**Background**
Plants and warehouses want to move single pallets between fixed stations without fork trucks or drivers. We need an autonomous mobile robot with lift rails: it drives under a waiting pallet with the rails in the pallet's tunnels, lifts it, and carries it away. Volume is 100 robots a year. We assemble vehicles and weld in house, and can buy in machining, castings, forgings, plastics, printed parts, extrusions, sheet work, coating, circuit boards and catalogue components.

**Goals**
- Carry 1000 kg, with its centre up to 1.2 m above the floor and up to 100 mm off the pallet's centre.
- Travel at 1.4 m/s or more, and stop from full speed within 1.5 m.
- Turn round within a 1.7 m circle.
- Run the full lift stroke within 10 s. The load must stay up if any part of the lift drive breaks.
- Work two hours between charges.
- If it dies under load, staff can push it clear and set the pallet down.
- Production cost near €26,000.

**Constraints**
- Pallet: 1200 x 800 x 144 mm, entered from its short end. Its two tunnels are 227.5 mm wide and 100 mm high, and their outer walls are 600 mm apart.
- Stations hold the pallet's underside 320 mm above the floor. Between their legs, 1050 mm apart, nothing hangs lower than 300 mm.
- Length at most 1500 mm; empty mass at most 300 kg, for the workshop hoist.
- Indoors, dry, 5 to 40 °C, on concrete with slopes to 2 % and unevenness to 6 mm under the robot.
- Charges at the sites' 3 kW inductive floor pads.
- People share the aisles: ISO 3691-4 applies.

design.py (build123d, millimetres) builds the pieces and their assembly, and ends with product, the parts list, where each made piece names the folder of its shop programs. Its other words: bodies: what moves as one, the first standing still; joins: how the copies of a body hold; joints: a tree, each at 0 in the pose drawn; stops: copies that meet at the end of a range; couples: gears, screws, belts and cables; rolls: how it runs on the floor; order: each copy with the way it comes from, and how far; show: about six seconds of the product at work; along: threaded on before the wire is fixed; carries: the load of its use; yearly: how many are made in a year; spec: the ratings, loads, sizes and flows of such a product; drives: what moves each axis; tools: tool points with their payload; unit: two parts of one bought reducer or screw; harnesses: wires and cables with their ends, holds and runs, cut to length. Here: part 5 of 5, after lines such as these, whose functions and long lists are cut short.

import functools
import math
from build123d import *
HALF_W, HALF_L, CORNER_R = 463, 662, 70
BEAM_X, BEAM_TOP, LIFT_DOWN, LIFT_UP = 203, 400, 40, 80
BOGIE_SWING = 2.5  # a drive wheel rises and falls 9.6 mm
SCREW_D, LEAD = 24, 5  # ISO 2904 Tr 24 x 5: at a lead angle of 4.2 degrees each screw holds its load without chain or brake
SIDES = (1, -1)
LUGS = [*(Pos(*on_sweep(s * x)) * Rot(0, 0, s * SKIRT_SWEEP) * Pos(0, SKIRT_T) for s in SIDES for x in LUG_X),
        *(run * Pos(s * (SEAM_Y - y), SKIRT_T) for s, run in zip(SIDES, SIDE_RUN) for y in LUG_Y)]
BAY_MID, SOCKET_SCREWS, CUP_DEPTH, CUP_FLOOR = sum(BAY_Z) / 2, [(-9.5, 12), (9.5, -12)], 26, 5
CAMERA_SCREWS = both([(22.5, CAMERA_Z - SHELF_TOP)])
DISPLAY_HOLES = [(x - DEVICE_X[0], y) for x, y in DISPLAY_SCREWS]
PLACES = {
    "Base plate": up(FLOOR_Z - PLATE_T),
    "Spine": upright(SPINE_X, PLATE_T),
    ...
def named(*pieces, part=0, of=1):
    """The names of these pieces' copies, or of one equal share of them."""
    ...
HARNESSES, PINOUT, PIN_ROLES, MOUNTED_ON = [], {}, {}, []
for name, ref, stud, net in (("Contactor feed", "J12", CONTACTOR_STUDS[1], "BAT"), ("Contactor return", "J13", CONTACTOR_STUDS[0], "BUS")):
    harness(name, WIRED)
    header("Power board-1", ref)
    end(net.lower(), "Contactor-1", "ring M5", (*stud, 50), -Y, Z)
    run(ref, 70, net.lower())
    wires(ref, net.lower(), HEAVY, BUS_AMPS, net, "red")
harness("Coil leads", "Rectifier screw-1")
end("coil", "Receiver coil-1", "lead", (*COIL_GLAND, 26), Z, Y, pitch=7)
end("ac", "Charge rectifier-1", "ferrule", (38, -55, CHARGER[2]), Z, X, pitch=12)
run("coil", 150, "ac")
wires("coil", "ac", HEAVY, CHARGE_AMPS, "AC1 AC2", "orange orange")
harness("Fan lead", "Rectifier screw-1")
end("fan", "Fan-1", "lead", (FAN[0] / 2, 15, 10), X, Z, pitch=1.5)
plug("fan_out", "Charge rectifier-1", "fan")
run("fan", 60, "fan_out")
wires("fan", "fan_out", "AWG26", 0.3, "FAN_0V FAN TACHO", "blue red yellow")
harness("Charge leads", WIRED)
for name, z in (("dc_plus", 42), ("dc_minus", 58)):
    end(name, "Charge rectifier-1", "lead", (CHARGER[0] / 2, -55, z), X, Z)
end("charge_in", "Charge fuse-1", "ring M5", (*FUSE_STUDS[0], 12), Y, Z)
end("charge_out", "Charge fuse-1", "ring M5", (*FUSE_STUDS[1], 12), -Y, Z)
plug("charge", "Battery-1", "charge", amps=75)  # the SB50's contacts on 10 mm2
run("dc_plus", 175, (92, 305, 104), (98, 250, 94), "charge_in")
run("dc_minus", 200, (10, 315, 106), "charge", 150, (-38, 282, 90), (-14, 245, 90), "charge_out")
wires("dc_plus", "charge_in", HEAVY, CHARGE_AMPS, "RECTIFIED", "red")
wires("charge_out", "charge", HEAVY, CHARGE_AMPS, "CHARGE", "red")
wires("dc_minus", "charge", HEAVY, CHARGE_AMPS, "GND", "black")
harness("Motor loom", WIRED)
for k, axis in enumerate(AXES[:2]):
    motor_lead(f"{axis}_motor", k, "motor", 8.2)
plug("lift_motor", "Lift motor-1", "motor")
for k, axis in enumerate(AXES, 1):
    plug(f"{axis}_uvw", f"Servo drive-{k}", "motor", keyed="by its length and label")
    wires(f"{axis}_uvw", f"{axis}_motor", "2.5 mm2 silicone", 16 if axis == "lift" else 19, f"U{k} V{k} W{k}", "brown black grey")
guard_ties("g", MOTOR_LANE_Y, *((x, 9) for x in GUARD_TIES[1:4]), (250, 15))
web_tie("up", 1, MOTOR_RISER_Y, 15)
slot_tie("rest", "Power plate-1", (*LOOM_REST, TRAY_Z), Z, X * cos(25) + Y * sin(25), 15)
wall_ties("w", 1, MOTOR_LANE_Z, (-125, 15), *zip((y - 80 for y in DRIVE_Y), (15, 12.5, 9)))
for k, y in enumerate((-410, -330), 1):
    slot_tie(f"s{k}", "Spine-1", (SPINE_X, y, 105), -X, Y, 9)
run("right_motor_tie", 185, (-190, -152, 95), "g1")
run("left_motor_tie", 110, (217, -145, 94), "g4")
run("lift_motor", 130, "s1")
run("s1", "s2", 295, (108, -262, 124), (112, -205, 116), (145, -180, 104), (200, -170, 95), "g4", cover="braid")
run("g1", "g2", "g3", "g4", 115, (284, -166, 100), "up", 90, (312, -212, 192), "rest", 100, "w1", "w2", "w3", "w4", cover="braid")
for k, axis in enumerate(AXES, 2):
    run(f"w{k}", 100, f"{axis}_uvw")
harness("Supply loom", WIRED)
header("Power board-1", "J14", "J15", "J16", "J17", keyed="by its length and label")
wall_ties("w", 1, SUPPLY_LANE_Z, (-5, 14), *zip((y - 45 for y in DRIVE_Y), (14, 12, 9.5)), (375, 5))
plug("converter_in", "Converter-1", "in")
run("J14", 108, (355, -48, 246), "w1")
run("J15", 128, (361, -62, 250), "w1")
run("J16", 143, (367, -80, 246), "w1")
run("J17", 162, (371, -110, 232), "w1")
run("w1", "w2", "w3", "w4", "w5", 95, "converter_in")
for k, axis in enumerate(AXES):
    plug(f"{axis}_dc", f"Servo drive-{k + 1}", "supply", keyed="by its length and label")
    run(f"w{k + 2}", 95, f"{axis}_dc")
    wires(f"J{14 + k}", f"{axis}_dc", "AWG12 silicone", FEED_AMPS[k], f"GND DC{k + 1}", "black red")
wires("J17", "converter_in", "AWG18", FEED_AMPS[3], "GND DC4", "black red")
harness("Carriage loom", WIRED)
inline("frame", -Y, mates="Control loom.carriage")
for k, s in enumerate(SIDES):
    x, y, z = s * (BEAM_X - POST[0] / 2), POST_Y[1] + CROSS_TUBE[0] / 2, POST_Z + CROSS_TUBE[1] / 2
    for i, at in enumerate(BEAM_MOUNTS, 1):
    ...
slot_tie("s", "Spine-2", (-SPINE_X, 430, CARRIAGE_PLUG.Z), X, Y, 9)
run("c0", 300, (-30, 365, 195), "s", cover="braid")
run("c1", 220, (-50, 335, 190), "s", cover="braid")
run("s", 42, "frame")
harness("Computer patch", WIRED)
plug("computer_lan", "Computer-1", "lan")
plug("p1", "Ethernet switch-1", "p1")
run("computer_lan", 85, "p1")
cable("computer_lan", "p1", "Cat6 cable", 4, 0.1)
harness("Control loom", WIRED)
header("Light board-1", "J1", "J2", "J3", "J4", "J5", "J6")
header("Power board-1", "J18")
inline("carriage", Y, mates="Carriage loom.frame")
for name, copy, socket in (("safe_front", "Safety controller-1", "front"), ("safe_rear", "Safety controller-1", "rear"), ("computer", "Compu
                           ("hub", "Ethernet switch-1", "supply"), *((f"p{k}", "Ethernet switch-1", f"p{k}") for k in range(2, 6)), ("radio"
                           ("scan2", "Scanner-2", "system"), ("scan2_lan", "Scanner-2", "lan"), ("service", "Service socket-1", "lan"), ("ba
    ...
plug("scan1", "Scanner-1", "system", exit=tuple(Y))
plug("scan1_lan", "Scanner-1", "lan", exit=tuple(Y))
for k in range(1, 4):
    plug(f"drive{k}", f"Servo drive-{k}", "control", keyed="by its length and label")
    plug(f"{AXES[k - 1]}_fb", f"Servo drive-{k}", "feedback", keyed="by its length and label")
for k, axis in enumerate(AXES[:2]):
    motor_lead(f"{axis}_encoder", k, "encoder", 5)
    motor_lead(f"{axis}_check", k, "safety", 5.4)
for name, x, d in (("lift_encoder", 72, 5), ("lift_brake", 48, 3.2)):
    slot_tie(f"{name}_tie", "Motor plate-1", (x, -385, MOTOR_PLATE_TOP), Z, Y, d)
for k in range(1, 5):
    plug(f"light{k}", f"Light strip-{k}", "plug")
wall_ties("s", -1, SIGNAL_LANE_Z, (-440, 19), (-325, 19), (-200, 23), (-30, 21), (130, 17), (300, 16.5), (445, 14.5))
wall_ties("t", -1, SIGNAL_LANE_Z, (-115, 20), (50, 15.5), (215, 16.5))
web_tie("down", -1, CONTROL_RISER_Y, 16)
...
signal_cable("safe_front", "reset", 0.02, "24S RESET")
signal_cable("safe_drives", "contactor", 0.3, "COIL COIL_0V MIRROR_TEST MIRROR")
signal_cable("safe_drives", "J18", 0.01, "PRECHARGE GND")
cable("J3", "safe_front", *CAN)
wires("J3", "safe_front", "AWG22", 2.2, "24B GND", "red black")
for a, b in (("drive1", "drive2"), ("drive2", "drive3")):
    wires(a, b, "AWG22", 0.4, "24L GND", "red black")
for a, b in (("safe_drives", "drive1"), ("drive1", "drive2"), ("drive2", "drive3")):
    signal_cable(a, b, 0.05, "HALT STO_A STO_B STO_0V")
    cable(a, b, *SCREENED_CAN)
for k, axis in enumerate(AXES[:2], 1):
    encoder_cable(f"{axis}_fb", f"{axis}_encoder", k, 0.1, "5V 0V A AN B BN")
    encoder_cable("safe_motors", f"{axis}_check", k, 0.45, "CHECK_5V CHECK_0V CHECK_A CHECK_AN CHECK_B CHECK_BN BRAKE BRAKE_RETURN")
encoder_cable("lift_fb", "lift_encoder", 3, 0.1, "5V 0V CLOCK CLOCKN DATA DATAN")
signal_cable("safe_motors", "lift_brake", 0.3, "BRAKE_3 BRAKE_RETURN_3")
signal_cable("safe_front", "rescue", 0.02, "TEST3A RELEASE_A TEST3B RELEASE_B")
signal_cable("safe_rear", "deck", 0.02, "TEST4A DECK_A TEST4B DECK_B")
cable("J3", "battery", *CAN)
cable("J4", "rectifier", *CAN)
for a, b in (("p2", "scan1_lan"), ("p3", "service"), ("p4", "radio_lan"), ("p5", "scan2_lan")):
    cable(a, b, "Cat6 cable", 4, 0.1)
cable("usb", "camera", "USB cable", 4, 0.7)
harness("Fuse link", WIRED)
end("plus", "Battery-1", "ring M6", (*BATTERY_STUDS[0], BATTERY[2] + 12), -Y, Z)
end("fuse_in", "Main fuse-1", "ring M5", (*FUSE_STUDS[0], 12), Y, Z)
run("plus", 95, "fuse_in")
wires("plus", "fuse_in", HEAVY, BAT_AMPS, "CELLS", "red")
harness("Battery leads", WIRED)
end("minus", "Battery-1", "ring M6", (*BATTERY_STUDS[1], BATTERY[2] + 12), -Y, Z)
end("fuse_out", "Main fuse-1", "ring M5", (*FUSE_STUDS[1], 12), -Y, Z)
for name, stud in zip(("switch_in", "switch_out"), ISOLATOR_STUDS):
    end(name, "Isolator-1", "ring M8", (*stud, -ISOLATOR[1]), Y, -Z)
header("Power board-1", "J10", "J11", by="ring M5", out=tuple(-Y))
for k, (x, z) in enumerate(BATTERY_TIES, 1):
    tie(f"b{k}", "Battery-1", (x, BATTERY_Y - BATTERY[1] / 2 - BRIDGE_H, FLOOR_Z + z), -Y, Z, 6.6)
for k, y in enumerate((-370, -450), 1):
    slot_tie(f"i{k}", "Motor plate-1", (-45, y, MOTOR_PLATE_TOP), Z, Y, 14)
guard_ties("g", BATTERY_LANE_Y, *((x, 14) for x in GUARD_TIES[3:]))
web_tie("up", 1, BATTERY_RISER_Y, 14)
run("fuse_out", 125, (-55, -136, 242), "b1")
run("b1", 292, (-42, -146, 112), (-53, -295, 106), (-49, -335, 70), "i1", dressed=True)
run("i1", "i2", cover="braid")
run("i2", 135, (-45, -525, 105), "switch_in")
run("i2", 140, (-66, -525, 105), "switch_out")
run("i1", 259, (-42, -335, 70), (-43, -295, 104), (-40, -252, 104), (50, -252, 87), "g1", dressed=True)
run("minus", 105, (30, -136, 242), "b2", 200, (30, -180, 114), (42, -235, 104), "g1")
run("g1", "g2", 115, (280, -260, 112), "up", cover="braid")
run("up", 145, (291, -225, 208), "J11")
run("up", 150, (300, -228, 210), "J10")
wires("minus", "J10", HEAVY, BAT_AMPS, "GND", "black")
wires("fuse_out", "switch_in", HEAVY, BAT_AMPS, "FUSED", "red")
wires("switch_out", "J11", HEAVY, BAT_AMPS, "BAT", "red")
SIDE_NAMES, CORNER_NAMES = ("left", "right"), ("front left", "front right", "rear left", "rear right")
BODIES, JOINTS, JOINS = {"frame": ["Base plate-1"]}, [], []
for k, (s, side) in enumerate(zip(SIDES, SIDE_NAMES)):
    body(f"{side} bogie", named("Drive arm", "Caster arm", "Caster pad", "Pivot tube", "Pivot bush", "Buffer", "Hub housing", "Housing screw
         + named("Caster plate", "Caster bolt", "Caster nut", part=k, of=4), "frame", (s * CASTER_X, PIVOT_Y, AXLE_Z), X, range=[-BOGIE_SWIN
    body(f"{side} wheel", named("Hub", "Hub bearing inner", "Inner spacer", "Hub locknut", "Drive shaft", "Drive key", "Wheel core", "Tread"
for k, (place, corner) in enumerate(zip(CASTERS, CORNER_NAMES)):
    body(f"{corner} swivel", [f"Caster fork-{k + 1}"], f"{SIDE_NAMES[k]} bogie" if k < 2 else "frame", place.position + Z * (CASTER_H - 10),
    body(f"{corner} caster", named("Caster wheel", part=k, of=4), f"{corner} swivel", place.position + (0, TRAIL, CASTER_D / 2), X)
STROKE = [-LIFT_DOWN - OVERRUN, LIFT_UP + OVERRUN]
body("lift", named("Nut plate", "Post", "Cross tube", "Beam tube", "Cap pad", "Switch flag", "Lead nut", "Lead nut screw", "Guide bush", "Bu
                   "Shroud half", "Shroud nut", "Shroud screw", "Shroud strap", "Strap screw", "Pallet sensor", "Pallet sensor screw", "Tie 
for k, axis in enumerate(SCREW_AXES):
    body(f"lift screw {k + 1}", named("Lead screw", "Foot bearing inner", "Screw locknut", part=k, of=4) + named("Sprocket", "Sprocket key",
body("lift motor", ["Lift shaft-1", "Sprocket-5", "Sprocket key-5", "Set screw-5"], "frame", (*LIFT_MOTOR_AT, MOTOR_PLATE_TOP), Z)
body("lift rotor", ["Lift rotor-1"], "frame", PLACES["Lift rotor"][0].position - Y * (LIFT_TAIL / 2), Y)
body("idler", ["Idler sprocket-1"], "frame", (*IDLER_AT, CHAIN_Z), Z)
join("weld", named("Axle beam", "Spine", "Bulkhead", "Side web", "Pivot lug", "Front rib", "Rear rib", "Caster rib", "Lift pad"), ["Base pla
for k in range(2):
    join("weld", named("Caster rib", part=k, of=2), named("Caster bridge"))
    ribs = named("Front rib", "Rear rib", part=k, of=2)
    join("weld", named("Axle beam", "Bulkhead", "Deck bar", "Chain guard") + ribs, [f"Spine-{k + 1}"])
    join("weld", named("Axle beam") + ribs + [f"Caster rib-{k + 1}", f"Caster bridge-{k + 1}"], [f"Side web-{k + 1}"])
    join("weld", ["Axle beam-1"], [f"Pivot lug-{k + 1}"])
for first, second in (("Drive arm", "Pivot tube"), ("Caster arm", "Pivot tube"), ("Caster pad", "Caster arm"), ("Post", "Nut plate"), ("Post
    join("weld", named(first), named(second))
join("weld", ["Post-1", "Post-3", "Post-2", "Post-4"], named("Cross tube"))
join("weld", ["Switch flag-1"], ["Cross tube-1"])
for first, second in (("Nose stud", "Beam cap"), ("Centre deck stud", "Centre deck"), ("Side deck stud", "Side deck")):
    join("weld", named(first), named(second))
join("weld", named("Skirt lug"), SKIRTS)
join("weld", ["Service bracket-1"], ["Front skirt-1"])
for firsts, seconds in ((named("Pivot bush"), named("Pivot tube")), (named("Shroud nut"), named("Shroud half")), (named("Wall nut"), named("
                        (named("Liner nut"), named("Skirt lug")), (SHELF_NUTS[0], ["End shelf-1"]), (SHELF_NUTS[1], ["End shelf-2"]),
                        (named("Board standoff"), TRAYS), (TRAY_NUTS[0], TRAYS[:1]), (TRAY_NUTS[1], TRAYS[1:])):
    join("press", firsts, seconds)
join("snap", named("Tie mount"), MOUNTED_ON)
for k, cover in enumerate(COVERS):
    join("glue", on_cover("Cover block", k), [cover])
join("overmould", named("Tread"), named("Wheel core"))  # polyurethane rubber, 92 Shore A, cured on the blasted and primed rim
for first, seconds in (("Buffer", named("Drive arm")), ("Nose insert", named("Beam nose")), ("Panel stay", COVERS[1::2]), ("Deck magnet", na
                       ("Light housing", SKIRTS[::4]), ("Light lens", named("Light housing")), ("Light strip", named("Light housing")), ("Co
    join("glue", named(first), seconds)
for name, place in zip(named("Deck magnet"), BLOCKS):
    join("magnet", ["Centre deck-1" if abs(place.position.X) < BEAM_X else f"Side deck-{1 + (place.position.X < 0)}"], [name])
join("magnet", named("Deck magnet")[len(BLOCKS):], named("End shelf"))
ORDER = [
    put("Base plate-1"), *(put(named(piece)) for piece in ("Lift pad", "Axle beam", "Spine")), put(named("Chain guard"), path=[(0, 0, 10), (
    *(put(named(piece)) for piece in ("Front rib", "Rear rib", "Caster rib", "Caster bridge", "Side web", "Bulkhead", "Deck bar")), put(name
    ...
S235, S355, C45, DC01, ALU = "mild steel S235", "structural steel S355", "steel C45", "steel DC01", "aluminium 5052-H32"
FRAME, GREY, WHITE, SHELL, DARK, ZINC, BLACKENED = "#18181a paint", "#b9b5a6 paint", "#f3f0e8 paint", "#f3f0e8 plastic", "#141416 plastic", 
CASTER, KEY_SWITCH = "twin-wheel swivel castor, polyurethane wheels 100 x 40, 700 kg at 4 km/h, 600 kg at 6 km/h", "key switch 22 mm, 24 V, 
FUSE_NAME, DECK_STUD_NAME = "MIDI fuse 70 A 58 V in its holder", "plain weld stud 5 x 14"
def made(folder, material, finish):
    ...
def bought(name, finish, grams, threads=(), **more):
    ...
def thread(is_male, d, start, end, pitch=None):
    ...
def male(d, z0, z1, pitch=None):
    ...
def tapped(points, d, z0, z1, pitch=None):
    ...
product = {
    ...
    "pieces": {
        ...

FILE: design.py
        "Camera": bought("depth camera, USB 3", DARK, 120, [thread(False, 3, (x, 0, z), (x, -8, z)) for x, z in CAMERA_SCREWS]),

        "Camera screw": {"bought": "ISO7380 M3x8"},
        "Range sensor": bought("optical range sensor 24 V with upright fan of view", DARK, 45),
        "Sounder": bought("piezo sounder 24 V", DARK, 25),
        "Wireless client": bought("wireless network client 24 V with two aerials", "#30343a plastic", 220),
        "Sensor screw": {"bought": "ISO7380 M4x8"},
        "Sensor nut": {"bought": "CLINCH M4"},
        "Front cover": made("front_cover", "ABS", SHELL),
        "Rear cover": made("rear_cover", "ABS", SHELL),
        "Side panel": made("side_panel", "ABS", SHELL),
        "Panel stay": made("panel_stay", "ABS", DARK),
        "Cover block": made("cover_block", "ABS", DARK),
        "Cover screw": {"bought": "ISO10642 M4x12"},
        "Deck magnet": {"bought": "MAGNET 10x8"},
        "Centre deck": made("centre_deck", S235, WHITE),
        "Side deck": made("side_deck", S235, WHITE),
        "Centre deck stud": bought(DECK_STUD_NAME, "steel", 2, material=S235),
        "Side deck stud": bought(DECK_STUD_NAME, "steel", 2, material=S235),
        "Deck switch": bought("coded magnetic guard switch 24 V, two contacts, M8 socket", "#c0281e plastic", 35),
        "Deck switch screw": {"bought": "ISO7380 M4x20"},
        "Coded magnet": bought("coded magnet for a guard switch", "#c0281e plastic", 18),
        "Camera window": made("camera_window", "acrylic", "clear"),
        "Slit window": made("slit_window", "acrylic", DARK),
        "Stop cup": made("stop_cup", "ABS", SHELL),
        "Stop button": bought("emergency stop palm button 80 mm, latching, turn to release, two NC contacts", "#d3241c plastic", 140, male(22, -CUP_DEPTH, -CUP_DEPTH - 22, 1)),
        "Control plate": made("control_plate", ALU, WHITE),
        "Control plate screw": {"bought": "ISO7380 M3x8", "finish": ZINC},
        "Control plate nut": {"bought": "ISO4032 M3"},
        "Display": bought("charge display module 5 V, I2C", DARK, 15, tapped(DISPLAY_HOLES, 3, 0, -9)),
        "Power button": bought("lit push button 22 mm, 24 V, two contacts", "#e9e9f0 plastic", 25, male(22, 0, -26, 1)),
        "Key switch": bought(KEY_SWITCH, "chrome", 45, male(22, 0, -26, 1)),
        "Keys": bought(KEY_SWITCH, "nickel", 14),
        "Reset button": bought("green push button 22 mm, 24 V", "#12703a plastic", 25, male(22, 0, -26, 1)),
        "Ring nut": bought("panel nut M22 x 1", "nickel", 6, tapped([(0, 0)], 22, 0, -4, 1)),
    },
    "bodies": BODIES,
    "joins": JOINS,
    "joints": JOINTS,
    "stops": [{"joint": "lift", "at": STROKE[0], "between": ["Guide bush-1", "Stop sleeve-1"]}, {"joint": "lift", "at": STROKE[1], "between": ["Guide bush-1", "Stop washer-5"]},
              *({"joint": f"{side} bogie", "at": s * BOGIE_SWING, "between": [f"Buffer-{k + 1}", f"Stop pin-{k + 1}"]} for k, side in enumerate(SIDE_NAMES) for s in SIDES)],
    "couples": [*({"follows": f"lift screw {k}", "drive": "lift", "ratio": -360 / LEAD, "between": [f"Lead screw-{k}", f"Lead nut-{k}"], "unit": True} for k in range(1, 5)),
                {"follows": "lift motor", "drive": "lift screw 1", "between": ["Sprocket-5", "Sprocket-1"], "belt": "Chain-1", "crossed": True},
                {"follows": "lift rotor", "drive": "lift motor", "ratio": 16, "between": ["Lift rotor-1", "Lift shaft-1"], "unit": True},
                {"follows": "idler", "drive": "lift screw 3", "between": ["Idler sprocket-1", "Sprocket-3"], "belt": "Chain-1"}],
    "rolls": {"along": [0, -1, 0], "wheels": [*([f"{side} wheel", f"Tread-{k + 1}"] for k, side in enumerate(SIDE_NAMES)), *([f"{corner} caster", *named("Caster wheel", part=k, of=4)] for k, corner in enumerate(CORNER_NAMES))]},
    # Wheels: 2.39 Nm x 20 x 0.94. Lift: 1.91 Nm x 16 x 0.9 x 0.95 on 5 mm leads at 0.41; the drive limits the peak to twice that
    "drives": [*({"joint": f"{side} wheel", "by": [f"Drive motor-{k + 1}", f"Drive shaft-{k + 1}"], "rated": 45, "peak": 120, "speed": 900, "brake": True} for k, side in enumerate(SIDE_NAMES)),
               {"joint": "lift", "by": ["Lift motor-1", "Lift shaft-1"], "rated": 13400, "peak": 26800, "speed": 15, "brake": True}],
    "tools": [{"on": f"Beam cap-{k + 1}", "at": (s * BEAM_X, 0, BEAM_TOP), "payload_kg": 500} for k, s in enumerate(SIDES)],
    # The load goes from the caps straight down through four posts into the four lead nuts
    "carries": [{"on": named("Beam cap"), "newtons": 9810}],
    "harnesses": HARNESSES,
    "order": ORDER,
    "show": [{"move": {"lift": -LIFT_DOWN}, "seconds": 0.7}, {"move": {"roll": 400}, "seconds": 1.2}, {"move": {"lift": LIFT_UP}, "seconds": 2},
             {"move": {"roll": 300, **{f"{corner} swivel": 180 for corner in CORNER_NAMES}}, "seconds": 0.7}, {"move": {"roll": 0}, "seconds": 0.9}, {"move": {"lift": 0}, "seconds": 1.2}],
    "spec": {"grams": 250000, "volts": 48, "size": [2 * HALF_W, 2 * HALF_L, BEAM_TOP]},
}
